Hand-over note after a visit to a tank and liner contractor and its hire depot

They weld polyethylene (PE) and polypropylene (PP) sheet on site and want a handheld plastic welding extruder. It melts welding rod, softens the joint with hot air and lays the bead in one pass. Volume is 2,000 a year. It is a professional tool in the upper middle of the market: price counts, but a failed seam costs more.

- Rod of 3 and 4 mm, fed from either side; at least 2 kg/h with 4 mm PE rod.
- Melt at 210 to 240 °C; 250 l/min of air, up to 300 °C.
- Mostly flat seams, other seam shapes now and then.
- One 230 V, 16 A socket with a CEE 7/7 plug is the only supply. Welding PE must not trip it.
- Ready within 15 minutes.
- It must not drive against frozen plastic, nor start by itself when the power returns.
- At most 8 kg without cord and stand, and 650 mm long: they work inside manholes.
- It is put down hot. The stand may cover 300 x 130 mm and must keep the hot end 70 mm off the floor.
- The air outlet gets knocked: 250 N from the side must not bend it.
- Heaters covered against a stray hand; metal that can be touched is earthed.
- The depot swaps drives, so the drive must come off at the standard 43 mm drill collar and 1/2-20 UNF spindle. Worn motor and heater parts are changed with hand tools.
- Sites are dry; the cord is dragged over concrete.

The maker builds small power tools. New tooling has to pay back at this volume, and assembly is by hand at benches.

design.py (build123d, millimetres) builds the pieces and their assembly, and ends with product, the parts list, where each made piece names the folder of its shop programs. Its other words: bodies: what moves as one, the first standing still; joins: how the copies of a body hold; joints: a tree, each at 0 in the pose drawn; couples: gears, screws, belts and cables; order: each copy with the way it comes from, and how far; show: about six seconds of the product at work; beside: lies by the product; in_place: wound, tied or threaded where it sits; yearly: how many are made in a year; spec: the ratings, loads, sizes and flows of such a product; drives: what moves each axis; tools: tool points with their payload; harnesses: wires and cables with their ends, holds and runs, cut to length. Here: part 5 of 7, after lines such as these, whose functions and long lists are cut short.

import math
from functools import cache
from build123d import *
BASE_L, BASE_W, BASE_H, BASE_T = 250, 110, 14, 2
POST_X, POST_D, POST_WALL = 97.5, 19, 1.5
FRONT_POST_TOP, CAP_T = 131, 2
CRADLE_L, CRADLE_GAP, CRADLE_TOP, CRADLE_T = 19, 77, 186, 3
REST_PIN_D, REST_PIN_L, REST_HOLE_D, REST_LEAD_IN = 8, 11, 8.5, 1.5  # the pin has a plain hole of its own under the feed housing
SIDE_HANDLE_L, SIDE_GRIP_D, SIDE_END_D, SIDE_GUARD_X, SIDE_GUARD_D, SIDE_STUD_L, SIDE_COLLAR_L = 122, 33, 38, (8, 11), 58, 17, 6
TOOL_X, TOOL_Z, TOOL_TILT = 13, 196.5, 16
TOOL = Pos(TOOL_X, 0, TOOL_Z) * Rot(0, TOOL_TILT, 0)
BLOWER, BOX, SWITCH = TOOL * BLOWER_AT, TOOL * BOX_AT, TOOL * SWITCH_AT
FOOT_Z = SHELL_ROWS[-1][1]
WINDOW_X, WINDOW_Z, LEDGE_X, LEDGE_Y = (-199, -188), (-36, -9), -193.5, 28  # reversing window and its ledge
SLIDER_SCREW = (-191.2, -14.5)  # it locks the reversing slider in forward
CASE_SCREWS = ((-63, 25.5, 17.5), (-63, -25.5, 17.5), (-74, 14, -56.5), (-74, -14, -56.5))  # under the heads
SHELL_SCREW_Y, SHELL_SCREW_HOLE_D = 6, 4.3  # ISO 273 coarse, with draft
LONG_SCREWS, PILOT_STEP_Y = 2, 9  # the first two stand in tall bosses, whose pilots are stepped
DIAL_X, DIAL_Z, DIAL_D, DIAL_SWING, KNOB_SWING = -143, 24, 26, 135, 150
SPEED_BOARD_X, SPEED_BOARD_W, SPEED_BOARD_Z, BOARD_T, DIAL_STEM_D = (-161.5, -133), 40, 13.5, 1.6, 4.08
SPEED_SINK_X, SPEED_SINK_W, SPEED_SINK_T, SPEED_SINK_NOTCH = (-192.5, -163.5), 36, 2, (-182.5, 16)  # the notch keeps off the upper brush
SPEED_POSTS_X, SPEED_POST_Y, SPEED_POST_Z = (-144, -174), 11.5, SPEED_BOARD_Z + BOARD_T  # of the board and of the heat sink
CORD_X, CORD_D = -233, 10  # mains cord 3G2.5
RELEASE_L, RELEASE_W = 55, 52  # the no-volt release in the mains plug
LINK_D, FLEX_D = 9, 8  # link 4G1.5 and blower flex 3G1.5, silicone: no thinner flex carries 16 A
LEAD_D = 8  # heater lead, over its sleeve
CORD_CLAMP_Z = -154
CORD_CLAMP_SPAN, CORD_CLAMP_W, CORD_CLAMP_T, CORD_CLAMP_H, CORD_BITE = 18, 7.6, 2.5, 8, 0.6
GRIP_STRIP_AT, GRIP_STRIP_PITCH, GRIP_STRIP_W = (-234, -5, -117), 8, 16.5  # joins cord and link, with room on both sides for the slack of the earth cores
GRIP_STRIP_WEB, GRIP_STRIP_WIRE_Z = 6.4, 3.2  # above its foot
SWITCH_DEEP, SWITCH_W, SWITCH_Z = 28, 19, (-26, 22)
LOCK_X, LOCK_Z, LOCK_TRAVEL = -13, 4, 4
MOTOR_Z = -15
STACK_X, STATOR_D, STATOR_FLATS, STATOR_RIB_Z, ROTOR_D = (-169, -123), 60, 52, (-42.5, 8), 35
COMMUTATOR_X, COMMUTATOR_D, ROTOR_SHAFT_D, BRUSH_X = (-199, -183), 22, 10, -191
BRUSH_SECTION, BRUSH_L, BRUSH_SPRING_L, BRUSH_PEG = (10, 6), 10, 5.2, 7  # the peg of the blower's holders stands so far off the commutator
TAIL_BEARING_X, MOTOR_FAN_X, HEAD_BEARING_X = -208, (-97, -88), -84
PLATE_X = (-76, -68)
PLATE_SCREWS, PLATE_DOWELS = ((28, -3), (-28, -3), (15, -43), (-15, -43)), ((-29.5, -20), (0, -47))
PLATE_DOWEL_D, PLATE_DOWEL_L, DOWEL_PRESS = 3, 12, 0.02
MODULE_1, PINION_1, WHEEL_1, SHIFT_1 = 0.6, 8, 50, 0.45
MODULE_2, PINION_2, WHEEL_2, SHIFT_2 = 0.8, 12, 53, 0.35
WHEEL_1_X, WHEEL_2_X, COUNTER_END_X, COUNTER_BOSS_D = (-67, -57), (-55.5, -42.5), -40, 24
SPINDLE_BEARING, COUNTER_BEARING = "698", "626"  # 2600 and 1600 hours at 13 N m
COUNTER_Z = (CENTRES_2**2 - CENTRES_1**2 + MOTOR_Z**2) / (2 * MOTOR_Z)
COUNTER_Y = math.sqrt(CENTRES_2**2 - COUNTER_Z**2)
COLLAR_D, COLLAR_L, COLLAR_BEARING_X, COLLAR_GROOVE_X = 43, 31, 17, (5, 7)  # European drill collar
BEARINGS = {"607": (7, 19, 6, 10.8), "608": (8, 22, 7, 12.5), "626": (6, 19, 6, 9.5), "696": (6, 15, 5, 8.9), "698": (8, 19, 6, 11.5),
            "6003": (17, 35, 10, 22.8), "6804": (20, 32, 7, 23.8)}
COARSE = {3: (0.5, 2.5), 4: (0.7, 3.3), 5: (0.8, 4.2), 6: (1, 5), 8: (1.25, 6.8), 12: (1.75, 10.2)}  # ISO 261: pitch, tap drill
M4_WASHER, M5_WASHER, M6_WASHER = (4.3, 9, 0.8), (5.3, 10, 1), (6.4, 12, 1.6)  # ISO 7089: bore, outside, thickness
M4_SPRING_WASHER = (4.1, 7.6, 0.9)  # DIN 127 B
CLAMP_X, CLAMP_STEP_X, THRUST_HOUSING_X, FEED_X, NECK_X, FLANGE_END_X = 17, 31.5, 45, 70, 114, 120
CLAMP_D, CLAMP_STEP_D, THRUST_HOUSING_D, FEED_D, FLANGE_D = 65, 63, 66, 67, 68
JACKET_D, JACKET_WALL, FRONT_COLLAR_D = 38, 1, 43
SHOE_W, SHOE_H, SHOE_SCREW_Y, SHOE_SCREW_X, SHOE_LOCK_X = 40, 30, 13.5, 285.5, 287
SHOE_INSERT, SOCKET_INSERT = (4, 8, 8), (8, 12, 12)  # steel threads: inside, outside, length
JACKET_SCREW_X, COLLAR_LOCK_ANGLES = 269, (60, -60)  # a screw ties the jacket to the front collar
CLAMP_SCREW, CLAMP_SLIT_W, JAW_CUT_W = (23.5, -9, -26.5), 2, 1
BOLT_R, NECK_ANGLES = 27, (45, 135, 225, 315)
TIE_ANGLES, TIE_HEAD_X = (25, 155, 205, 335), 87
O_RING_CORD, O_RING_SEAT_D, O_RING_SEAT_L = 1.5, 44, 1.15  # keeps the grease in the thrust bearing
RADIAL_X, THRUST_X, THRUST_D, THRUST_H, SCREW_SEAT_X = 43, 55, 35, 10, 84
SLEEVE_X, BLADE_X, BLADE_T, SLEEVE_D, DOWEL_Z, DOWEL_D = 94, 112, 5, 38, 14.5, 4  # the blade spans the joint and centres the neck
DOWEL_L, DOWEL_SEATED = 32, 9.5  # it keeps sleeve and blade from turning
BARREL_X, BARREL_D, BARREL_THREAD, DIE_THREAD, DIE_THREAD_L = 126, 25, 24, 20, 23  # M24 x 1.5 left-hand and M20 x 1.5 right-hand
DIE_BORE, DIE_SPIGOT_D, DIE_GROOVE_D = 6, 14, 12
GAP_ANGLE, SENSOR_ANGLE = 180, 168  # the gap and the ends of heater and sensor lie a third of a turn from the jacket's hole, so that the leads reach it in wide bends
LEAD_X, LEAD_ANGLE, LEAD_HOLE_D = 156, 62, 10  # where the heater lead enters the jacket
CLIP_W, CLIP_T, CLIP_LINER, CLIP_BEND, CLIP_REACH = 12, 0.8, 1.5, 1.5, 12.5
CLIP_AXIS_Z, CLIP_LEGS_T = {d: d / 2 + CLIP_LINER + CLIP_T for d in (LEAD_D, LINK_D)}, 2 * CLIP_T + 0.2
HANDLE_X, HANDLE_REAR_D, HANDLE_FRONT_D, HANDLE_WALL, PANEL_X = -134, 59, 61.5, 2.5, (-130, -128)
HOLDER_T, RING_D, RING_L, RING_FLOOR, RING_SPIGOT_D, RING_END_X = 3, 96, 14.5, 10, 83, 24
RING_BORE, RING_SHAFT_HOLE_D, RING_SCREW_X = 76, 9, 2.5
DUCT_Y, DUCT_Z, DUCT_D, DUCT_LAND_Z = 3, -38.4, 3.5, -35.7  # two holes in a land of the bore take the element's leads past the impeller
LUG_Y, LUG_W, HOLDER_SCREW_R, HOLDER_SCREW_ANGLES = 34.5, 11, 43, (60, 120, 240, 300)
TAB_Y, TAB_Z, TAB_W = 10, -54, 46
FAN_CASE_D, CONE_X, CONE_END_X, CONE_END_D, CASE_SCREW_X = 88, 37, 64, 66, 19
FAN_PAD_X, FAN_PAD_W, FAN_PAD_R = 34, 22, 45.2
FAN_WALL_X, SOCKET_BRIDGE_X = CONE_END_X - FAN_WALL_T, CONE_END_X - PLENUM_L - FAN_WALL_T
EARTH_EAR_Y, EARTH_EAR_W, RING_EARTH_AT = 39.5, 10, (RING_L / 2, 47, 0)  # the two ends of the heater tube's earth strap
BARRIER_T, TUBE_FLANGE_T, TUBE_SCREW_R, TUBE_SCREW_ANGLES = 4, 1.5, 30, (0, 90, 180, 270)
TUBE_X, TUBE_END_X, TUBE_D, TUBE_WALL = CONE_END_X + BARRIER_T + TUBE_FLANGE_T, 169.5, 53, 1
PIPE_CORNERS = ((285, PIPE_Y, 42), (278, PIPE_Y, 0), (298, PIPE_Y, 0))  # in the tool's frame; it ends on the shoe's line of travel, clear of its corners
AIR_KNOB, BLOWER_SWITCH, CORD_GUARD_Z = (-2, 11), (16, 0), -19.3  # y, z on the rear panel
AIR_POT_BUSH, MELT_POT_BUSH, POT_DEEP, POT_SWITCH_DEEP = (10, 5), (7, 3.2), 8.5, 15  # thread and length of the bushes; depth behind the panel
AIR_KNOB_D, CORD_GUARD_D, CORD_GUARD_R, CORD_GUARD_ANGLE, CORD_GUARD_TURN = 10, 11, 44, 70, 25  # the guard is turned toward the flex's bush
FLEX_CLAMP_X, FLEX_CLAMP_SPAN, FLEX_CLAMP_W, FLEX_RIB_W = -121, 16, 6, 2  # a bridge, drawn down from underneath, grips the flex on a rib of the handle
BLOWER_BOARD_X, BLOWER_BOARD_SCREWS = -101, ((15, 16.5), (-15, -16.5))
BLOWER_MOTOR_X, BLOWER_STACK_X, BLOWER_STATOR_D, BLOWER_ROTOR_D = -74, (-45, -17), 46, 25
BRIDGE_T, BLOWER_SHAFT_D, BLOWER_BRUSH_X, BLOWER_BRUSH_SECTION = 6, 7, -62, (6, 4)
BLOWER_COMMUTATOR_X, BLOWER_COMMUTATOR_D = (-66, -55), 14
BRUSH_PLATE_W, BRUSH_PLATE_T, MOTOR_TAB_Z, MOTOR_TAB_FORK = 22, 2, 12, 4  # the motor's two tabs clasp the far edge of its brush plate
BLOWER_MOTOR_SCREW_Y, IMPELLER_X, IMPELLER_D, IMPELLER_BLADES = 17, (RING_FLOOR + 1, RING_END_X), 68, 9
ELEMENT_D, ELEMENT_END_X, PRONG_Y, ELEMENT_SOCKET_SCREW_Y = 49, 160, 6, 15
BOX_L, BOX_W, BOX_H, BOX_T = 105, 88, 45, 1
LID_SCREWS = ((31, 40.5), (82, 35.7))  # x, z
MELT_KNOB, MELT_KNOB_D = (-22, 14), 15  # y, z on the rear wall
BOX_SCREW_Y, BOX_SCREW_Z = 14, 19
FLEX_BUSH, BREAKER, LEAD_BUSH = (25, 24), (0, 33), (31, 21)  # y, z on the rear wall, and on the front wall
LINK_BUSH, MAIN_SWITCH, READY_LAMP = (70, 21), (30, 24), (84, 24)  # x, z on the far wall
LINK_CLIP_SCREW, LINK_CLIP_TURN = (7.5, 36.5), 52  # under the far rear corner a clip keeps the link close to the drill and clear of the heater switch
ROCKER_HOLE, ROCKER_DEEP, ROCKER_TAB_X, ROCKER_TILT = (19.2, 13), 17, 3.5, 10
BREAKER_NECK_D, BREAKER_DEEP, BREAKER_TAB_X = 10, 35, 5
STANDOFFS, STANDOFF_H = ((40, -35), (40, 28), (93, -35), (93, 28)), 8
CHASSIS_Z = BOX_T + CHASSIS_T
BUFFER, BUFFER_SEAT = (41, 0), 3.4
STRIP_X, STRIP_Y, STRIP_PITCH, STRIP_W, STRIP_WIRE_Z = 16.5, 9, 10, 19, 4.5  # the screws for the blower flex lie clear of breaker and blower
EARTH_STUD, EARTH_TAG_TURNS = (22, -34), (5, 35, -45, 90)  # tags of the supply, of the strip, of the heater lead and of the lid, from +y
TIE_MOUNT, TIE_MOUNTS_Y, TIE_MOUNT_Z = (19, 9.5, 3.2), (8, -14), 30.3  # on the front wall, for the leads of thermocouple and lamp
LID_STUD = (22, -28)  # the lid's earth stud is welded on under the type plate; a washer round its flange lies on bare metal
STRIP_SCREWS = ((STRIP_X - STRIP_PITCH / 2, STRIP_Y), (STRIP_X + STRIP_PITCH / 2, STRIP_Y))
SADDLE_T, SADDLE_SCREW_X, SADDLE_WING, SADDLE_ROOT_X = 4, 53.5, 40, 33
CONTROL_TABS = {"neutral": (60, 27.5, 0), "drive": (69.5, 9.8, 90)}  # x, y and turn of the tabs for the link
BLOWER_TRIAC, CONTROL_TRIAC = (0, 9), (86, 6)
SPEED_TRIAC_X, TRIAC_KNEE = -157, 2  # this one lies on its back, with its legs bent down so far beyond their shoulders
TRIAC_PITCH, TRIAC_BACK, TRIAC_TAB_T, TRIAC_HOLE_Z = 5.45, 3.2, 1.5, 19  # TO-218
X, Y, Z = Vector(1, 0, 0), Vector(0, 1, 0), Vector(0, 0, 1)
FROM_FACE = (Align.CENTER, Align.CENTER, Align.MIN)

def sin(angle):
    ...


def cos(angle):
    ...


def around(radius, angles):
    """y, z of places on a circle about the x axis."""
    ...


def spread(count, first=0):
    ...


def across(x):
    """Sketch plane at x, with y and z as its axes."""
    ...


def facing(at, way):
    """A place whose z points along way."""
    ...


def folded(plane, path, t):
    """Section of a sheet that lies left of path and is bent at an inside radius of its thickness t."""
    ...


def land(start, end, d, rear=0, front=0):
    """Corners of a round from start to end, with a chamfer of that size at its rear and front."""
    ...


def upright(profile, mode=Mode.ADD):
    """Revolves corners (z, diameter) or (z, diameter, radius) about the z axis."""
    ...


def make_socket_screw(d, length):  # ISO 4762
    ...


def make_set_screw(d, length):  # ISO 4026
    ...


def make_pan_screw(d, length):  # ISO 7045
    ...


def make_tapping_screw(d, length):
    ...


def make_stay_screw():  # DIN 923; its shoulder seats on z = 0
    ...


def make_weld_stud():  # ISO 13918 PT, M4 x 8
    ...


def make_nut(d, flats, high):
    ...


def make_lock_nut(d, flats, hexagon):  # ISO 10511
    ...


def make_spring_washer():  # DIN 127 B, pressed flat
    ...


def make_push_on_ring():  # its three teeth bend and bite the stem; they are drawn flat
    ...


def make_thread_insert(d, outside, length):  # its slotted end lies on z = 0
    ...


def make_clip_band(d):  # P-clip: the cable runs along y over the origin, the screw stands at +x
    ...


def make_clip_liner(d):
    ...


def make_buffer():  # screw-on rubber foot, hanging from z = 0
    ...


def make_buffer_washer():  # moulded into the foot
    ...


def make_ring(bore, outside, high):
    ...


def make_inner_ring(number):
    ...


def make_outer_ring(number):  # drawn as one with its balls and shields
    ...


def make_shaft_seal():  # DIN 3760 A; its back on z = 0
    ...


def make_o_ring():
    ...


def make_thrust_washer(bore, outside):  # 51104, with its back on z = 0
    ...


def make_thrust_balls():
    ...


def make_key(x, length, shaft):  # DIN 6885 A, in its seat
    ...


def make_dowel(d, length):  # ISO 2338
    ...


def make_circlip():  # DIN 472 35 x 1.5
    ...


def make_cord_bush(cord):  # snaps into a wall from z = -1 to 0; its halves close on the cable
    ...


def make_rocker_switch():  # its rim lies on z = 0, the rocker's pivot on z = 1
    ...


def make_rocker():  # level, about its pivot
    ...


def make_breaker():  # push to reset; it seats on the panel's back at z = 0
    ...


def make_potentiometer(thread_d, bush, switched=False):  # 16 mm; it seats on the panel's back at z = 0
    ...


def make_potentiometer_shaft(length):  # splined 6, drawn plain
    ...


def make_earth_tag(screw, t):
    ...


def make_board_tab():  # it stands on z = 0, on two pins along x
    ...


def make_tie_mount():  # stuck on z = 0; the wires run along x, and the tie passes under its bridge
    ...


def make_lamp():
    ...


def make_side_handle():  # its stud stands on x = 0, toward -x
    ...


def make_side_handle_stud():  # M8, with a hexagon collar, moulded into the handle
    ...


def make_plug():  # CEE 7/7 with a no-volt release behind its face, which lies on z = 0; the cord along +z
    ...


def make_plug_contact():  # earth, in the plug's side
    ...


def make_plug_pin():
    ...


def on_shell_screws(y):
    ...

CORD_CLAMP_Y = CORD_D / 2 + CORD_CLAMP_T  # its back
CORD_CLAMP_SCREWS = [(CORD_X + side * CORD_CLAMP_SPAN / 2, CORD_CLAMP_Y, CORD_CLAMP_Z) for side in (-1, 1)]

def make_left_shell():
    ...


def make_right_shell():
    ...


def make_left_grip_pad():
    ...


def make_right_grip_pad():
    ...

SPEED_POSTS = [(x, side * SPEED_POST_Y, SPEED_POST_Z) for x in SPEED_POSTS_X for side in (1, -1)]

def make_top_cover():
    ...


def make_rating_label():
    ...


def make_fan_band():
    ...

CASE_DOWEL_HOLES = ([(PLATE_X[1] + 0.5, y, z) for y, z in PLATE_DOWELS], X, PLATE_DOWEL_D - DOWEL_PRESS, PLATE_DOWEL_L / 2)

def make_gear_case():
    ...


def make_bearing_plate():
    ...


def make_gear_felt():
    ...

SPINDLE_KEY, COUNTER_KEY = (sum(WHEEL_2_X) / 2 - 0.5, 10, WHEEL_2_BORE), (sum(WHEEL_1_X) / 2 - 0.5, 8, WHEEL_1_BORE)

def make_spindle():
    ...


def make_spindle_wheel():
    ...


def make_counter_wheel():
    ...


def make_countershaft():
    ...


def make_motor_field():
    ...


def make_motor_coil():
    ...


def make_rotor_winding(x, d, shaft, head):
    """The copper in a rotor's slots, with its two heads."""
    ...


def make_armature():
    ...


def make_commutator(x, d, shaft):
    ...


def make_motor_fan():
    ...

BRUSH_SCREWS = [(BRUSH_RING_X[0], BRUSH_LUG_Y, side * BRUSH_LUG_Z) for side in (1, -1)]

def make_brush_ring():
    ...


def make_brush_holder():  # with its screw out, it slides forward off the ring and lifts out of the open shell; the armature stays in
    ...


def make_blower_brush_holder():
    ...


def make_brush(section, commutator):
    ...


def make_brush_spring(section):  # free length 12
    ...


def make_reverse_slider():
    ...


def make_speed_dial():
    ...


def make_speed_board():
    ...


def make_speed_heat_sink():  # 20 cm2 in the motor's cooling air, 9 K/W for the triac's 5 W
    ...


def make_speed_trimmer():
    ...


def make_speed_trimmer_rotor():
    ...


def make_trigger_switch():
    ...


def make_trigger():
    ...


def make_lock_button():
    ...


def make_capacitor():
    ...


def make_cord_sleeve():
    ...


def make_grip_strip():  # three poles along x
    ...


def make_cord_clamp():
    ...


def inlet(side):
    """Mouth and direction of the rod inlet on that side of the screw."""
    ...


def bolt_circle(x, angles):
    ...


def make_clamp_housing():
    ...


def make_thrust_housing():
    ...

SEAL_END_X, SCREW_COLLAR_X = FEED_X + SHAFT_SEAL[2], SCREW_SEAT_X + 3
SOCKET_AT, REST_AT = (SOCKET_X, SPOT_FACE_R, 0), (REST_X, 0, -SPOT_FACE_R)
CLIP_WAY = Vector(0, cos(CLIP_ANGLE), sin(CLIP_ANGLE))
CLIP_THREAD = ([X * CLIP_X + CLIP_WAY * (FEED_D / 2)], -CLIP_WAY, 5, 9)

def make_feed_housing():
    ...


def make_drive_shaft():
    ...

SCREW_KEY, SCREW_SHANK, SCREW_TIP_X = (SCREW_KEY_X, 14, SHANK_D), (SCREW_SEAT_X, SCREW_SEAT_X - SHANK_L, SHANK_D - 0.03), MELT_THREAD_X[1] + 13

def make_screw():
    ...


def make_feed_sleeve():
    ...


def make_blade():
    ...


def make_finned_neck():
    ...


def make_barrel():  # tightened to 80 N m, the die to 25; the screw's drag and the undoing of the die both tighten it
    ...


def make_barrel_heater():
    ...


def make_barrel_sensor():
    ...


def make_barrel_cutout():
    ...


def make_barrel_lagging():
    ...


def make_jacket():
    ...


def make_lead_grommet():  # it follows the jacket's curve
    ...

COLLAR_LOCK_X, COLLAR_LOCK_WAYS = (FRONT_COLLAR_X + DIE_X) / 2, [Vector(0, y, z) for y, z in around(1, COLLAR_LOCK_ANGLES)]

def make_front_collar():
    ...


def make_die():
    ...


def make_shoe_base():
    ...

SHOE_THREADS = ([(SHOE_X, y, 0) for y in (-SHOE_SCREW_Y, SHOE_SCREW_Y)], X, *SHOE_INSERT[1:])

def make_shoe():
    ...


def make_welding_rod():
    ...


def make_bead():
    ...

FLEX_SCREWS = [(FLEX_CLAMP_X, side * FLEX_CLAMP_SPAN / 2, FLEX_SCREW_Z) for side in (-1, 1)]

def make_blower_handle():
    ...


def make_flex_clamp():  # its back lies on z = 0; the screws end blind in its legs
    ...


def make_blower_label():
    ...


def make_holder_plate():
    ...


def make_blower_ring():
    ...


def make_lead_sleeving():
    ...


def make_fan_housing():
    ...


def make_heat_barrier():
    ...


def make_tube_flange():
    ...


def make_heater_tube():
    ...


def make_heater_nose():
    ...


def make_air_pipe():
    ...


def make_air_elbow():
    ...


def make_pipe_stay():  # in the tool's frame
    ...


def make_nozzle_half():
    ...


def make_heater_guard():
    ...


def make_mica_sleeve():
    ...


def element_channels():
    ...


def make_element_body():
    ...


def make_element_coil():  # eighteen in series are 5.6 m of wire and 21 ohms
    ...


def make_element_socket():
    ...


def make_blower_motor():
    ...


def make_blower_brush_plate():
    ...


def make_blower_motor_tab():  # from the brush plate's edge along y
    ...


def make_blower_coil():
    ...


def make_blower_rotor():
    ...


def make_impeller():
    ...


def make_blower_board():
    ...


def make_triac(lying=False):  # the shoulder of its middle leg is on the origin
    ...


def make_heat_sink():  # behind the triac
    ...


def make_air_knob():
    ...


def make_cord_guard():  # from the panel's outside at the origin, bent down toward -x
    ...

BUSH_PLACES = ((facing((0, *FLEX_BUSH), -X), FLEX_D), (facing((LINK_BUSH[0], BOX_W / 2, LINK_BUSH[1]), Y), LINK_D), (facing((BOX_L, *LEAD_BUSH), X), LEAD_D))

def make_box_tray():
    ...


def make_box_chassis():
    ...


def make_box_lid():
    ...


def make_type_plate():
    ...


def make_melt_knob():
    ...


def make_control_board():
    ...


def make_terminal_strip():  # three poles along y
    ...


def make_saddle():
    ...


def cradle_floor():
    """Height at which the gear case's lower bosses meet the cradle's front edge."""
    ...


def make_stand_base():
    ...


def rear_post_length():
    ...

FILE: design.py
def make_rear_post():
    return make_ring(POST_D - 2 * POST_WALL, POST_D, rear_post_length())


def make_front_post():
    return make_ring(POST_D - 2 * POST_WALL, POST_D, FRONT_POST_TOP - BASE_H)


def make_cradle():
    half, top = CRADLE_GAP / 2 + CRADLE_T, round(CRADLE_TOP - cradle_floor())
    with BuildPart() as cradle:
        extrude(folded(across(0), [(-half, top), (-half, -CRADLE_T), (half, -CRADLE_T), (half, top)], CRADLE_T), CRADLE_L / 2, dir=X, both=True)
    return cradle.part


def make_post_cap():
    with BuildPart() as cap:
        Cylinder(POST_D / 2, CAP_T, align=FROM_FACE)
    return cap.part


REST_PIN_OUTSIDE = land(-9, -1.5, 11) + land(-1.5, 0, 18) + land(0, REST_PIN_L, REST_PIN_D, front=REST_LEAD_IN)  # its collar bears on the feed housing at z = 0
REST_PIN_DROP = ((TOOL * Pos(REST_AT)).position.Z - FRONT_POST_TOP - CAP_T) / cos(TOOL_TILT)


def make_rest_pin():
    with BuildPart() as pin:
        upright([(REST_PIN_OUTSIDE[0][0], 0), *REST_PIN_OUTSIDE, (REST_PIN_OUTSIDE[-1][0], 0)])
        split(bisect_by=Plane((0, 0, -REST_PIN_DROP), z_dir=(-sin(TOOL_TILT), 0, cos(TOOL_TILT))))
    return pin.part


# ======== Assembly


def meshing(angle, teeth, other_teeth, toward):
    """How far a gear is turned to mesh with one that is turned by angle; toward points from that one to it."""
    line = math.degrees(math.atan2(toward[1], toward[0]))
    return (line + 180 + 180 / other_teeth - (angle - line) * teeth / other_teeth) % (360 / other_teeth)


COUNTER_TURN = meshing(0, WHEEL_2, PINION_2, (COUNTER_Y, COUNTER_Z))
COUNTER = TOOL * Pos(0, COUNTER_Y, COUNTER_Z) * Rot(COUNTER_TURN, 0, 0)
MOTOR = TOOL * Pos(0, 0, MOTOR_Z)
ARMATURE = MOTOR * Rot(meshing(COUNTER_TURN, WHEEL_1, PINION_1, (-COUNTER_Y, MOTOR_Z - COUNTER_Z)), 0, 0)
BOTH_POLES = (Rot(0, 0, 0), Rot(180, 0, 0))
AIR_POT = BLOWER * facing((PANEL_X[1], *AIR_KNOB), -X) * Rot(0, 0, 180)
MELT_POT = BOX * facing((BOX_T, *MELT_KNOB), -X)
BLOWER_ROCKER, HEATER_ROCKER = BLOWER * facing((PANEL_X[0], *BLOWER_SWITCH), -X) * Rot(0, 0, 90), BOX * facing((MAIN_SWITCH[0], BOX_W / 2, MAIN_SWITCH[1]), Y)
ROCKER_OFF = Pos(0, 0, 1) * Rot(0, -ROCKER_TILT, 0)
SPEED_BOARD, BLOWER_BOARD, CONTROL_BOARD = TOOL * Pos(0, 0, SPEED_BOARD_Z), BLOWER * facing((BLOWER_BOARD_X, 0, 0), X), BOX * Pos(0, 0, CHASSIS_Z + STANDOFF_H)
TRIACS = (BLOWER_BOARD * Pos(*BLOWER_TRIAC, BOARD_T), CONTROL_BOARD * Pos(*CONTROL_TRIAC, BOARD_T))
SPEED_TRIAC = TOOL * facing((SPEED_TRIAC_X - TRIAC_KNEE, 0, SPEED_POST_Z + TRIAC_BACK), -X)
GRIP_STRIP, NOZZLE = TOOL * facing(GRIP_STRIP_AT, Y), TOOL * Pos(PIPE_CORNERS[-1])
TAG_T, TAG_END, M4_NUT_H = 0.8, (0, 12, 2.2), 3.2
STRAP_TAGS = (BLOWER * facing(RING_EARTH_AT, Y), BLOWER * facing((TUBE_X, EARTH_EAR_Y, 0), X) * Rot(0, 0, 180))
LID_EARTH = BOX * facing((*LID_STUD, BOX_H), -Z) * Rot(0, 0, -90)
SUPPLY_TAG_Z = CHASSIS_Z + M4_NUT_H  # the supply's earth lies under a nut of its own, and the other three on that nut
UPPER_TAGS_Z = SUPPLY_TAG_Z + TAG_T + M4_SPRING_WASHER[2] + M4_NUT_H
STUD_TAGS = [BOX * Pos(*EARTH_STUD, z) * Rot(0, 0, angle) for z, angle in zip((SUPPLY_TAG_Z, *[UPPER_TAGS_Z + k * TAG_T for k in range(3)]), EARTH_TAG_TURNS)]
EARTH_TAGS = (*STUD_TAGS, LID_EARTH * Pos(0, 0, M6_WASHER[2]))
EARTH_NUT_SEATS = [place * Pos(0, 0, TAG_T) for place in (STUD_TAGS[0], STUD_TAGS[-1], EARTH_TAGS[-1])]
BOARD_TABS = [CONTROL_BOARD * Pos(x, y, BOARD_T) * Rot(0, 0, angle) for x, y, angle in CONTROL_TABS.values()]
MOTOR_TABS = [BLOWER * Pos(BLOWER_MOTOR_X + BRIDGE_T + BRUSH_PLATE_T / 2, BRUSH_PLATE_W / 2, side * MOTOR_TAB_Z) for side in (1, -1)]
LINK_CLIP = BOX * Pos(*LINK_CLIP_SCREW) * Rot(0, 0, LINK_CLIP_TURN - 90) * Rot(180, 0, 0) * Pos(-CLIP_REACH, 0, 0)
TIE_MOUNTS = [BOX * facing((BOX_L - BOX_T, y, TIE_MOUNT_Z), -X) for y in TIE_MOUNTS_Y]
CORD_GUARD = BLOWER * Pos(PANEL_X[0], 0, CORD_GUARD_Z) * Rot(CORD_GUARD_TURN, 0, 0)
BARREL_GAP, SENSOR = TOOL * Rot(GAP_ANGLE, 0, 0), TOOL * Rot(SENSOR_ANGLE, 0, 0)
LEAD_CLIP = TOOL * Plane(CLIP_THREAD[0][0], x_dir=CLIP_WAY.cross(X), z_dir=CLIP_WAY).location * Pos(-CLIP_REACH, 0, 0)
HANK = Pos(-212, -16, CORD_D / 2) * Rot(0, 0, 80)
PLUG = facing((-240, -232, 19.75), (cos(80), sin(80), 0)) * Pos(0, 0, -RELEASE_L)
SIDE_HANDLE_TILT = math.degrees(math.atan2((SIDE_GUARD_D - SIDE_END_D) / 2, SIDE_HANDLE_L - 3 - SIDE_GUARD_X[1]))  # it lies on its guard and its end
SIDE_HANDLE = Pos(129, -204) * Rot(0, 0, 19) * Rot(0, SIDE_HANDLE_TILT, 0) * Pos(-SIDE_GUARD_X[1], 0, SIDE_GUARD_D / 2)

if __name__ == "__main__":
    shell_screw, case_screw, board_screw, sheet_screw = make_tapping_screw(3.5, 13), make_tapping_screw(3.9, 50), make_tapping_screw(2.9, 9.5), make_tapping_screw(2.9, 6.5)
    long_screw, clamp_screw, small_screw, belly_screw = make_tapping_screw(2.9, 13), make_tapping_screw(2.9, 16), make_tapping_screw(2.2, 6.5), make_tapping_screw(3.5, 25)
    m3x5, m3x6, m3x8_pan = [make_pan_screw(3, length) for length in (5, 6, 8)]
    m3x8, m4x14, m4x16, m4x50, m5x12, m5x16 = [make_socket_screw(d, length) for d, length in ((3, 8), (4, 14), (4, 16), (4, 50), (5, 12), (5, 16))]
    m4_nut, set_screw, standoff = make_nut(4, 7, M4_NUT_H), make_set_screw(5, 12), make_nut(3, 5.5, STANDOFF_H)
    m3_lock_nut, m4_lock_nut, m4x12_pan = make_lock_nut(3, 5.5, 2.4), make_lock_nut(4, 7, 3.2), make_pan_screw(4, 12)
    plug_pin, plug_contact = make_plug_pin(), make_plug_contact()
    m4_washer, m5_washer, cord_bush, rocker_switch, rocker = make_ring(*M4_WASHER), make_ring(*M5_WASHER), make_cord_bush(FLEX_D), make_rocker_switch(), make_rocker()
    grip_strip_screw, strip_screw, plate_dowel = make_tapping_screw(2.2, 13), make_pan_screw(3, 20), make_dowel(PLATE_DOWEL_D, PLATE_DOWEL_L)
    counter_inner, counter_outer, inner_696, outer_696 = make_inner_ring(COUNTER_BEARING), make_outer_ring(COUNTER_BEARING), make_inner_ring("696"), make_outer_ring("696")
    motor_coil, blower_coil, element_coil = make_motor_coil(), make_blower_coil(), make_element_coil()
    brush_holder, small_holder = make_brush_holder(), make_blower_brush_holder()
    (brush, brush_spring), (small_brush, small_spring) = [
        (make_brush(section, d), make_brush_spring(section)) for section, d in ((BRUSH_SECTION, COMMUTATOR_D), (BLOWER_BRUSH_SECTION, BLOWER_COMMUTATOR_D))]
    blower_bearings = [BLOWER * facing((BLOWER_MOTOR_X + BRIDGE_T, 0, 0), -X), BLOWER * facing((-BRIDGE_T, 0, 0), X)]
    triac, heat_sink, earth_tag, spring_washer, m4x8_pan = make_triac(), make_heat_sink(), make_earth_tag(4, TAG_T), make_spring_washer(), make_pan_screw(4, 8)
    nozzle_half, shoe_insert, collar_set_screw = make_nozzle_half(), make_thread_insert(*SHOE_INSERT), make_set_screw(3, 8)
    counter_bearings = [COUNTER * facing((PLATE_X[1], 0, 0), -X), COUNTER * facing((COUNTER_END_X, 0, 0), X)]
    sleeving, motor_tab, board_tab, tie_mount = make_lead_sleeving(), make_blower_motor_tab(), make_board_tab(), make_tie_mount()
    saddle_r = THRUST_HOUSING_D / 2 + SADDLE_T

    assembly = Compound(children=[
        make_stand_base(),  # Stand base-1
        Pos(-POST_X, 0, BASE_H) * make_rear_post(),  # Rear post-1
        Pos(POST_X, 0, BASE_H) * make_front_post(),  # Front post-1
        Pos(-POST_X, 0, cradle_floor()) * make_cradle(),  # Cradle-1
        Pos(POST_X, 0, FRONT_POST_TOP) * make_post_cap(),  # Post cap-1
        TOOL * Pos(REST_AT) * make_rest_pin(),  # Rest pin-1

        TOOL * make_right_shell(),  # Right shell-1
        TOOL * make_left_shell(),  # Left shell-1
        TOOL * make_right_grip_pad(),  # Right grip pad-1
        TOOL * make_left_grip_pad(),  # Left grip pad-1

        TOOL * make_top_cover(),  # Top cover-1
        TOOL * make_rating_label(),  # Rating label-1
        *[TOOL * facing(seat, Y) * belly_screw for seat in on_shell_screws(SHELL_SCREW_Y)[:LONG_SCREWS]],  # Belly screw
        *[TOOL * facing(seat, Y) * shell_screw for seat in on_shell_screws(SHELL_SCREW_Y)[LONG_SCREWS:]],  # Shell screw
        TOOL * make_fan_band(),  # Fan band-1
        TOOL * make_gear_case(),  # Gear case-1
        *[TOOL * facing(seat, X) * case_screw for seat in CASE_SCREWS],  # Case screw
        TOOL * make_bearing_plate(),  # Bearing plate-1
        TOOL * make_gear_felt(),  # Gear felt-1
        *[TOOL * facing((PLATE_X[0], y, z), -X) * m4x16 for y, z in PLATE_SCREWS],  # Plate screw
        *[TOOL * facing((x - PLATE_DOWEL_L / 2, y, z), X) * plate_dowel for x, y, z in CASE_DOWEL_HOLES[0]],  # Plate dowel
        TOOL * make_spindle(),  # Spindle-1
        TOOL * make_spindle_wheel(),  # Spindle wheel-1
        TOOL * make_key(*SPINDLE_KEY),  # Spindle key-1
        TOOL * facing((COLLAR_BEARING_X, 0, 0), X) * make_inner_ring("6003"),  # Collar bearing inner-1
        TOOL * facing((COLLAR_BEARING_X, 0, 0), X) * make_outer_ring("6003"),  # Collar bearing outer-1
        TOOL * facing((COLLAR_BEARING_X + BEARINGS["6003"][2], 0, 0), X) * make_circlip(),  # Collar circlip-1
        TOOL * facing((PLATE_X[1], 0, 0), -X) * make_inner_ring(SPINDLE_BEARING),  # Spindle bearing inner-1
        TOOL * facing((PLATE_X[1], 0, 0), -X) * make_outer_ring(SPINDLE_BEARING),  # Spindle bearing outer-1
        COUNTER * make_countershaft(),  # Countershaft-1
        COUNTER * make_counter_wheel(),  # Counter wheel-1
        COUNTER * make_key(*COUNTER_KEY),  # Counter key-1
        *[place * counter_inner for place in counter_bearings],  # Counter bearing inner
        *[place * counter_outer for place in counter_bearings],  # Counter bearing outer
        MOTOR * make_motor_field(),  # Motor field-1
        *[MOTOR * pole * motor_coil for pole in BOTH_POLES],  # Motor coil
        ARMATURE * make_armature(),  # Armature-1
        ARMATURE * make_rotor_winding(STACK_X, ROTOR_D, ROTOR_SHAFT_D, 13),  # Armature winding-1
        ARMATURE * make_commutator(COMMUTATOR_X, COMMUTATOR_D, ROTOR_SHAFT_D),  # Commutator-1
        ARMATURE * make_motor_fan(),  # Motor fan-1
        MOTOR * facing((TAIL_BEARING_X, 0, 0), X) * make_inner_ring("607"),  # Tail bearing inner-1
        MOTOR * facing((TAIL_BEARING_X, 0, 0), X) * make_outer_ring("607"),  # Tail bearing outer-1
        MOTOR * facing((HEAD_BEARING_X, 0, 0), X) * make_inner_ring("608"),  # Head bearing inner-1
        MOTOR * facing((HEAD_BEARING_X, 0, 0), X) * make_outer_ring("608"),  # Head bearing outer-1
        MOTOR * make_brush_ring(),  # Brush ring-1
        *[MOTOR * pole * Pos(BRUSH_X, 0, 0) * brush_holder for pole in BOTH_POLES],  # Brush holder
        *[MOTOR * pole * Pos(BRUSH_X, 0, 0) * brush for pole in BOTH_POLES],  # Brush
        *[MOTOR * pole * Pos(BRUSH_X, 0, COMMUTATOR_D / 2 + BRUSH_L) * brush_spring for pole in BOTH_POLES],  # Brush spring
        *[MOTOR * facing(seat, -X) * m3x5 for seat in BRUSH_SCREWS],  # Brush screw
        TOOL * make_reverse_slider(),  # Reverse slider-1
        TOOL * facing((SLIDER_SCREW[0], -LEDGE_Y - 3.5, SLIDER_SCREW[1]), -Y) * make_tapping_screw(2.2, 9.5),  # Slider screw-1
        TOOL * Pos(DIAL_X, 0, DIAL_Z) * make_speed_dial(),  # Speed dial-1
        TOOL * Pos(DIAL_X, 0, DIAL_Z - 3.85) * make_push_on_ring(),  # Dial ring-1
        SPEED_BOARD * make_speed_board(),  # Speed board-1
        *[TOOL * facing((x, y, z - BOARD_T), -Z) * small_screw for x, y, z in SPEED_POSTS[:2]],  # Speed board screw
        TOOL * make_speed_heat_sink(),  # Speed heat sink-1
        *[TOOL * facing((x, y, z - SPEED_SINK_T), -Z) * small_screw for x, y, z in SPEED_POSTS[2:]],  # Speed sink screw
        SPEED_TRIAC * make_triac(lying=True),  # Speed triac-1
        SPEED_TRIAC * facing((0, TRIAC_BACK - TRIAC_TAB_T, TRIAC_HOLE_Z), -Y) * make_pan_screw(3, 4),  # Speed triac screw-1
        TOOL * Pos(DIAL_X, 0, SPEED_BOARD_Z + BOARD_T) * make_speed_trimmer(),  # Speed trimmer-1
        TOOL * Pos(DIAL_X, 0, SPEED_BOARD_Z + BOARD_T) * make_speed_trimmer_rotor(),  # Speed trimmer rotor-1
        SWITCH * make_trigger_switch(),  # Trigger switch-1
        SWITCH * make_trigger(),  # Trigger-1
        SWITCH * facing((LOCK_X, SWITCH_W / 2, LOCK_Z), Y) * make_lock_button(),  # Lock button-1
        TOOL * make_capacitor(),  # Suppression capacitor-1
        TOOL * Pos(CORD_X, 0, FOOT_Z) * make_cord_sleeve(),  # Cord sleeve-1
        TOOL * facing((CORD_X, CORD_CLAMP_Y, CORD_CLAMP_Z), Y) * make_cord_clamp(),  # Cord clamp-1
        *[TOOL * facing(seat, Y) * clamp_screw for seat in CORD_CLAMP_SCREWS],  # Cord clamp screw
        GRIP_STRIP * make_grip_strip(),  # Grip terminal strip-1
        *[GRIP_STRIP * Pos(side * GRIP_STRIP_PITCH / 2, 0, GRIP_STRIP_WEB) * grip_strip_screw for side in (-1, 1)],  # Grip strip screw
        PLUG * make_plug(),  # Mains plug-1
        *[PLUG * Pos(x, 0, 0) * plug_pin for x in (-9.5, 9.5)],  # Plug pin
        *[PLUG * Rot(0, 0, angle) * plug_contact for angle in spread(2)],  # Plug earth contact

        TOOL * make_clamp_housing(),  # Clamp housing-1
        TOOL * facing(CLAMP_SCREW, -Y) * make_socket_screw(6, 20),  # Collar screw-1
        TOOL * make_thrust_housing(),  # Thrust housing-1
        TOOL * make_feed_housing(),  # Feed housing-1
        TOOL * facing(SOCKET_AT, -Y) * make_thread_insert(*SOCKET_INSERT),  # Socket insert-1
        SIDE_HANDLE * make_side_handle(),  # Side handle-1
        SIDE_HANDLE * make_side_handle_stud(),  # Side handle stud-1
        TOOL * facing((FEED_X - O_RING_SEAT_L / 2, 0, 0), X) * make_o_ring(),  # Housing O-ring-1
        *[TOOL * facing((TIE_HEAD_X, y, z), X) * m4x50 for y, z in around(BOLT_R, TIE_ANGLES)],  # Tie screw
        TOOL * facing((RADIAL_X, 0, 0), X) * make_inner_ring("6804"),  # Shaft bearing inner-1
        TOOL * facing((RADIAL_X, 0, 0), X) * make_outer_ring("6804"),  # Shaft bearing outer-1
        TOOL * facing((THRUST_X, 0, 0), X) * make_thrust_washer(21, 35),  # Thrust housing washer-1
        TOOL * facing((THRUST_X + THRUST_H / 2, 0, 0), X) * make_thrust_balls(),  # Thrust balls-1
        TOOL * facing((THRUST_X + THRUST_H, 0, 0), -X) * make_thrust_washer(20, 34.8),  # Thrust shaft washer-1
        TOOL * facing((SEAL_END_X, 0, 0), -X) * make_shaft_seal(),  # Shaft seal-1
        TOOL * make_drive_shaft(),  # Drive shaft-1
        TOOL * make_screw(),  # Screw-1
        TOOL * make_key(*SCREW_KEY),  # Screw key-1
        TOOL * make_feed_sleeve(),  # Feed sleeve-1
        TOOL * make_blade(),  # Blade-1
        TOOL * facing((SLEEVE_X - DOWEL_SEATED, 0, DOWEL_Z), X) * make_dowel(DOWEL_D, DOWEL_L),  # Sleeve dowel-1
        TOOL * make_finned_neck(),  # Finned neck-1
        *[TOOL * facing(seat, X) * m5_washer for seat in bolt_circle(FLANGE_END_X, NECK_ANGLES)],  # Neck washer
        *[TOOL * facing(seat, X) * m5x16 for seat in bolt_circle(FLANGE_END_X + M5_WASHER[2], NECK_ANGLES)],  # Neck screw
        TOOL * make_barrel(),  # Barrel-1
        BARREL_GAP * make_barrel_heater(),  # Barrel heater-1
        SENSOR * make_barrel_sensor(),  # Barrel sensor-1
        BARREL_GAP * Rot(-90, 0, 0) * make_barrel_cutout(),  # Barrel cut-out-1
        BARREL_GAP * make_barrel_lagging(),  # Barrel lagging-1
        TOOL * make_jacket(),  # Jacket-1
        TOOL * Rot(LEAD_ANGLE, 0, 0) * make_lead_grommet(),  # Lead grommet-1
        LEAD_CLIP * make_clip_band(LEAD_D),  # Lead clip-1
        LEAD_CLIP * make_clip_liner(LEAD_D),  # Lead clip liner-1
        LEAD_CLIP * Pos(CLIP_REACH, 0, CLIP_LEGS_T) * m5_washer,  # Clip washer-1
        LEAD_CLIP * Pos(CLIP_REACH, 0, CLIP_LEGS_T + M5_WASHER[2]) * make_socket_screw(5, 10),  # Clip screw-1
        TOOL * make_front_collar(),  # Front collar-1
        *[TOOL * facing(X * COLLAR_LOCK_X + out * (BARREL_D / 2 + 8), out) * collar_set_screw for out in COLLAR_LOCK_WAYS],  # Collar set screw
        TOOL * facing((JACKET_SCREW_X, 0, -JACKET_D / 2), -Z) * make_socket_screw(4, 6),  # Jacket screw-1
        TOOL * make_die(),  # Die-1
        TOOL * make_shoe_base(),  # Shoe base-1
        TOOL * make_shoe(),  # Shoe-1
        *[TOOL * facing(mouth, X) * shoe_insert for mouth in SHOE_THREADS[0]],  # Shoe insert
        *[TOOL * facing((SHOE_SCREW_X, y, 0), -X) * m4x16 for y in (-SHOE_SCREW_Y, SHOE_SCREW_Y)],  # Shoe screw
        *[TOOL * pole * Pos(SHOE_LOCK_X, 0, DIE_GROOVE_D / 2 + 12) * set_screw for pole in BOTH_POLES],  # Shoe set screw
        TOOL * facing(*inlet(1)) * make_welding_rod(),  # Welding rod-1
        TOOL * make_bead(),  # Bead-1

        TOOL * make_saddle(),  # Saddle-1
        *[TOOL * facing((SADDLE_SCREW_X, y * saddle_r, z * saddle_r), (0, y, z)) * m5x12 for y, z in around(1, (90 - SADDLE_WING, 90 + SADDLE_WING))],  # Saddle screw
        BLOWER * make_holder_plate(),  # Holder plate-1
        *[BLOWER * facing((-HOLDER_T, y, TAB_Z), -X) * m4x14 for y in (-TAB_Y, TAB_Y)],  # Tab screw
        *[BLOWER * facing((SADDLE_T, y, TAB_Z), X) * m4_washer for y in (-TAB_Y, TAB_Y)],  # Tab washer
        *[BLOWER * facing((SADDLE_T + M4_WASHER[2], y, TAB_Z), X) * m4_lock_nut for y in (-TAB_Y, TAB_Y)],  # Tab nut
        BLOWER * make_blower_ring(),  # Blower ring-1
        *[BLOWER * Pos(0, y, 0) * sleeving for y in (-DUCT_Y, DUCT_Y)],  # Lead sleeving
        *[BLOWER * facing((-HOLDER_T, y, z), -X) * m3x8 for y, z in around(HOLDER_SCREW_R, HOLDER_SCREW_ANGLES)],  # Holder screw
        BLOWER * make_blower_handle(),  # Blower handle-1
        BLOWER * make_blower_label(),  # Blower label-1
        *[BLOWER * facing((RING_SCREW_X, y, 0), X) * long_screw for y in (-LUG_Y, LUG_Y)],  # Handle screw
        BLOWER * make_blower_motor(),  # Blower motor-1
        *[BLOWER * pole * blower_coil for pole in BOTH_POLES],  # Blower coil
        BLOWER * make_blower_rotor(),  # Blower rotor-1
        BLOWER * make_rotor_winding(BLOWER_STACK_X, BLOWER_ROTOR_D, BLOWER_SHAFT_D, 9),  # Blower rotor winding-1
        BLOWER * make_commutator(BLOWER_COMMUTATOR_X, BLOWER_COMMUTATOR_D, BLOWER_SHAFT_D),  # Blower commutator-1
        *[place * inner_696 for place in blower_bearings],  # Blower bearing inner
        *[place * outer_696 for place in blower_bearings],  # Blower bearing outer
        BLOWER * make_blower_brush_plate(),  # Blower brush plate-1
        *[place * motor_tab for place in MOTOR_TABS],  # Blower motor tab
        *[BLOWER * pole * Pos(BLOWER_BRUSH_X, 0, 0) * small_holder for pole in BOTH_POLES],  # Blower brush holder
        *[BLOWER * pole * Pos(BLOWER_BRUSH_X, 0, 0) * small_brush for pole in BOTH_POLES],  # Blower brush
        *[BLOWER * pole * Pos(BLOWER_BRUSH_X, 0, BLOWER_COMMUTATOR_D / 2 + BRUSH_L) * small_spring for pole in BOTH_POLES],  # Blower brush spring
        *[BLOWER * facing((RING_SCREW_X, y, 0), X) * m3x8_pan for y in (-BLOWER_MOTOR_SCREW_Y, BLOWER_MOTOR_SCREW_Y)],  # Blower motor screw
        BLOWER * make_impeller(),  # Impeller-1
        BLOWER * facing((IMPELLER_X[1], 0, 0), X) * m4_lock_nut,  # Impeller nut-1
        BLOWER * make_fan_housing(),  # Fan housing-1
        *[BLOWER * facing((CASE_SCREW_X, side * FAN_PAD_R, 0), Y * side) * m3x8_pan for side in (-1, 1)],  # Fan housing screw
        *[place * earth_tag for place in STRAP_TAGS],  # Strap tag
        *[place * Pos(0, 0, TAG_T) * spring_washer for place in STRAP_TAGS],  # Strap washer
        *[place * Pos(0, 0, TAG_T + M4_SPRING_WASHER[2]) * m4x8_pan for place in STRAP_TAGS],  # Strap screw
        STRAP_TAGS[1] * facing((0, 0, -TUBE_FLANGE_T), -Z) * m4_nut,  # Strap nut-1
        BLOWER * make_element_socket(),  # Element socket-1
        *[BLOWER * facing((SOCKET_BRIDGE_X - 9, y, 0), -X) * board_screw for y in (-ELEMENT_SOCKET_SCREW_Y, ELEMENT_SOCKET_SCREW_Y)],  # Socket screw
        BLOWER * make_element_body(),  # Element body-1
        *[BLOWER * facing((TUBE_X + 8, y, z), X) * element_coil for y, z in element_channels()],  # Element coil
        BLOWER * make_mica_sleeve(),  # Mica sleeve-1
        BLOWER * make_heat_barrier(),  # Heat barrier-1
        BLOWER * make_tube_flange(),  # Tube flange-1
        BLOWER * make_heater_tube(),  # Heater tube-1
        BLOWER * make_heater_nose(),  # Heater nose-1
        BLOWER * make_heater_guard(),  # Heater guard-1
        BLOWER * make_air_pipe(),  # Air pipe-1
        BLOWER * make_air_elbow(),  # Air elbow-1
        TOOL * make_pipe_stay(),  # Pipe stay-1
        TOOL * facing((JACKET_SCREW_X, JACKET_D / 2, 0), Y) * make_stay_screw(),  # Stay screw-1
        *[NOZZLE * pole * nozzle_half for pole in BOTH_POLES],  # Nozzle half
        *[BLOWER * facing((TUBE_X, y, z), X) * long_screw for y, z in around(TUBE_SCREW_R, TUBE_SCREW_ANGLES)],  # Tube screw
        BLOWER_BOARD * make_blower_board(),  # Blower board-1
        *[BLOWER * facing((BLOWER_BOARD_X + BOARD_T, y, z), X) * board_screw for y, z in BLOWER_BOARD_SCREWS],  # Blower board screw
        BLOWER_ROCKER * rocker_switch,  # Blower switch-1
        BLOWER_ROCKER * ROCKER_OFF * rocker,  # Blower rocker-1
        AIR_POT * make_potentiometer(*AIR_POT_BUSH, switched=True),  # Air potentiometer-1
        AIR_POT * make_potentiometer_shaft(12.5),  # Air potentiometer shaft-1
        AIR_POT * Pos(0, 0, PANEL_X[1] - PANEL_X[0]) * make_nut(AIR_POT_BUSH[0], 12, 2),  # Air potentiometer nut-1
        AIR_POT * Pos(0, 0, 5.5) * make_air_knob(),  # Air knob-1
        CORD_GUARD * make_cord_guard(),  # Cord guard-1
        BLOWER * Pos(FLEX_CLAMP_X, 0, CORD_GUARD_Z + FLEX_D / 2 + CORD_CLAMP_T) * make_flex_clamp(),  # Flex clamp-1
        *[BLOWER * facing(seat, -Z) * board_screw for seat in FLEX_SCREWS],  # Flex clamp screw

        BOX * make_box_tray(),  # Box tray-1
        BOX * make_box_chassis(),  # Box chassis-1
        BOX * Pos(*BUFFER) * make_buffer(),  # Box buffer-1
        BOX * Pos(*BUFFER) * make_buffer_washer(),  # Buffer washer-1
        BOX * facing((*BUFFER, -BUFFER_SEAT), -Z) * m4x12_pan,  # Buffer screw-1
        BOX * Pos(*BUFFER, CHASSIS_Z) * m4_lock_nut,  # Buffer nut-1
        BOX * make_box_lid(),  # Box lid-1
        BOX * make_type_plate(),  # Type plate-1
        *[BOX * facing((x, side * (BOX_W / 2 + 0.1 + BOX_T), z), Y * side) * sheet_screw for side in (-1, 1) for x, z in LID_SCREWS],  # Lid screw
        *[BOX * facing((BOX_L - CHASSIS_Z, y, BOX_SCREW_Z), -X) * m4x14 for y in (-BOX_SCREW_Y, BOX_SCREW_Y)],  # Box screw
        *[BOX * facing((BOX_L + SADDLE_T, y, BOX_SCREW_Z), X) * m4_washer for y in (-BOX_SCREW_Y, BOX_SCREW_Y)],  # Box washer
        *[BOX * facing((BOX_L + SADDLE_T + M4_WASHER[2], y, BOX_SCREW_Z), X) * m4_lock_nut for y in (-BOX_SCREW_Y, BOX_SCREW_Y)],  # Box nut
        *[BOX * Pos(x, y, CHASSIS_Z) * standoff for x, y in STANDOFFS],  # Standoff
        *[BOX * facing((x, y, 0), -Z) * m3x6 for x, y in STANDOFFS],  # Floor screw
        CONTROL_BOARD * make_control_board(),  # Control board-1
        *[place * board_tab for place in BOARD_TABS],  # Board tab
        *[place * tie_mount for place in TIE_MOUNTS],  # Tie mount
        *[place * triac for place in TRIACS],  # Triac
        *[place * heat_sink for place in TRIACS],  # Heat sink
        *[place * facing((0, TRIAC_BACK - TRIAC_TAB_T, TRIAC_HOLE_Z), -Y) * m3x6 for place in TRIACS],  # Triac screw
        *[CONTROL_BOARD * Pos(x, y, BOARD_T) * m3x5 for x, y in STANDOFFS],  # Control board screw
        BOX * Pos(STRIP_X, STRIP_Y, BOX_T) * Rot(0, 0, 90) * make_terminal_strip(),  # Terminal strip-1
        *[BOX * facing((x, y, 0), -Z) * strip_screw for x, y in STRIP_SCREWS],  # Strip screw
        *[BOX * Pos(x, y, BOX_T + 14) * m3_lock_nut for x, y in STRIP_SCREWS],  # Strip nut

        BOX * facing((*EARTH_STUD, 0), -Z) * make_pan_screw(4, 20),  # Earth screw-1
        LID_EARTH * make_weld_stud(),  # Lid stud-1
        LID_EARTH * make_ring(*M6_WASHER),  # Lid washer-1
        BOX * Pos(*EARTH_STUD, CHASSIS_Z) * m4_nut,  # Earth nut-1
        *[place * earth_tag for place in EARTH_TAGS],  # Earth tag
        *[place * spring_washer for place in EARTH_NUT_SEATS],  # Earth washer
        *[place * Pos(0, 0, M4_SPRING_WASHER[2]) * m4_nut for place in EARTH_NUT_SEATS],  # Earth nut
        MELT_POT * make_potentiometer(*MELT_POT_BUSH),  # Melt potentiometer-1
        MELT_POT * make_potentiometer_shaft(10),  # Melt potentiometer shaft-1
        MELT_POT * Pos(0, 0, BOX_T) * make_nut(MELT_POT_BUSH[0], 10, 2),  # Potentiometer nut-1
        MELT_POT * Pos(0, 0, 3.5) * make_melt_knob(),  # Melt knob-1
        HEATER_ROCKER * rocker_switch,  # Heater switch-1
        HEATER_ROCKER * ROCKER_OFF * rocker,  # Heater rocker-1
        BOX * facing((BOX_T, *BREAKER), -X) * make_breaker(),  # Circuit breaker-1
        BOX * facing((0, *BREAKER), -X) * make_nut(BREAKER_NECK_D, 13, 2),  # Breaker nut-1
        BOX * facing((READY_LAMP[0], BOX_W / 2 - BOX_T - 1, READY_LAMP[1]), Y) * make_lamp(),  # Ready lamp-1
        *[BOX * place * cord_bush for place, _ in BUSH_PLACES[::2]],  # Cord bush
        BOX * BUSH_PLACES[1][0] * make_cord_bush(LINK_D),  # Link bush-1
        LINK_CLIP * make_clip_band(LINK_D),  # Link clip-1
        LINK_CLIP * make_clip_liner(LINK_D),  # Link clip liner-1
        BOX * Pos(*LINK_CLIP_SCREW, BOX_T) * m5x12,  # Link clip screw-1
        LINK_CLIP * Pos(CLIP_REACH, 0, CLIP_LEGS_T) * m5_washer,  # Link clip washer-1
        LINK_CLIP * Pos(CLIP_REACH, 0, CLIP_LEGS_T + M5_WASHER[2]) * make_lock_nut(5, 8, 4),  # Link clip nut-1
    ])


# ======== Product


def at(frame, x, y=0, z=0):
    return list((frame * Pos(x, y, z)).position)


def way(frame, direction):
    return list(((frame * Pos(direction)).position - frame.position).normalized())


def copies(name, count, first=1):
    return [f"{name}-{k}" for k in range(first, first + count)]


def one(*names):
    return [name if name[-1].isdigit() else name + "-1" for name in names]


def thread(male, d, pitch, start, end):
    return {"male": male, "d": d, "pitch": pitch, "from": list(start), "to": list(end)}


def axial(male, d, pitch, start, end):
    return thread(male, d, pitch, (start, 0, 0), (end, 0, 0))


def made(material, finish, *names, **more):
    return {name: {"folder": name.lower().replace(" ", "_"), "material": material, "finish": finish, **more} for name in names}


def standard(size, *names, **more):
    return {name: {"bought": size, **more} for name in names}


def stainless(size, *names):
    return standard(size, *names, material="stainless steel 304", finish="stainless steel")


def unit(sold_as, name, material, finish, grams, **more):
    return {name: {"bought": sold_as, "material": material, "finish": finish, "grams": grams, **more}}


def thread_insert(name, d, outside, length, grams):
    threads = [thread(male, size, COARSE[size][0], (0, 0, 0), (0, 0, length)) for male, size in ((False, d), (True, outside))]
    return unit(f"slotted thread insert M{d} in M{outside} x {length}, stainless", name, "stainless steel 304", "stainless steel", grams, threads=threads)


def rings(bearing, number=1):
    return [f"{bearing} bearing inner-{number}", f"{bearing} bearing outer-{number}"]


def first(*names):
    return {"put": one(*names)}


def put(frame, side, travel, *names):
    return {"put": [name if name[0] == "@" else one(name)[0] for name in names], "from": way(frame, side), "travel": travel}


def hinge(name, frame, spot, axis, **more):
    return {"name": name, "type": "hinge", "on": "frame", "moves": name, "at": at(frame, *spot), "axis": way(frame, axis), **more}


def slide(name, frame, spot, axis, travel, **more):
    return {**hinge(name, frame, spot, axis, **more), "type": "slide", "range": [0, travel]}


FLOOR = Location()
POLISHED, DRILL_GREEN, SIGNAL_RED = "polished stainless steel", "#26383a plastic", "#d23434 plastic"
DRIVE_MOTOR = "universal motor set 230 V 1300 W, 60 x 46 field, armature with 8-tooth pinion"
BLOWER_MOTOR = "universal motor 230 V 100 W, 24000 rpm, 46 x 28 stator, with ball bearings 696, brushes and tabs"
TRIGGER_SWITCH = "power tool trigger switch, 2-pole, 10 A 250 V, push-in terminals, long lock button"
BLOWER_ROCKER_SWITCH, HEATER_ROCKER_SWITCH = [f"rocker switch 21 x 15, cut-out 19.2 x 13, 1-pole, {amps} A 250 V" for amps in (16, 10)]
THRUST_BEARING = "thrust ball bearing 51104, 20 x 35 x 10"
ELEMENT = "plug-in air heating element 230 V 2500 W with thermal cut-out"
BRUSH_SET = "motor carbon brush 6 x 10 x 10 with spring, in screw-on brass holder with M3 lugs and 2.8 tabs"
TRIMMER = "potentiometer 15 mm, 500k, hollow rotor, for boards"
AIR_POTENTIOMETER = "insulated panel potentiometer for 250 V, 16 mm, 470k linear with end switch, plastic M10 bush and shaft 6 x 12.5"
MELT_POTENTIOMETER = "panel potentiometer 16 mm, 10k linear, short M7 bush, shaft 6 x 10"
P_CLIP, LINK_P_CLIP = [f"P-clip {d} mm, band 12 wide, rubber-lined steel, M5" for d in (LEAD_D, LINK_D)]
RUBBER_FOOT = "rubber foot 20 x 12, screw hole M4, 9 kg"
SIDE_GRIP = "side handle for power tools, M8 stud, 122 long"
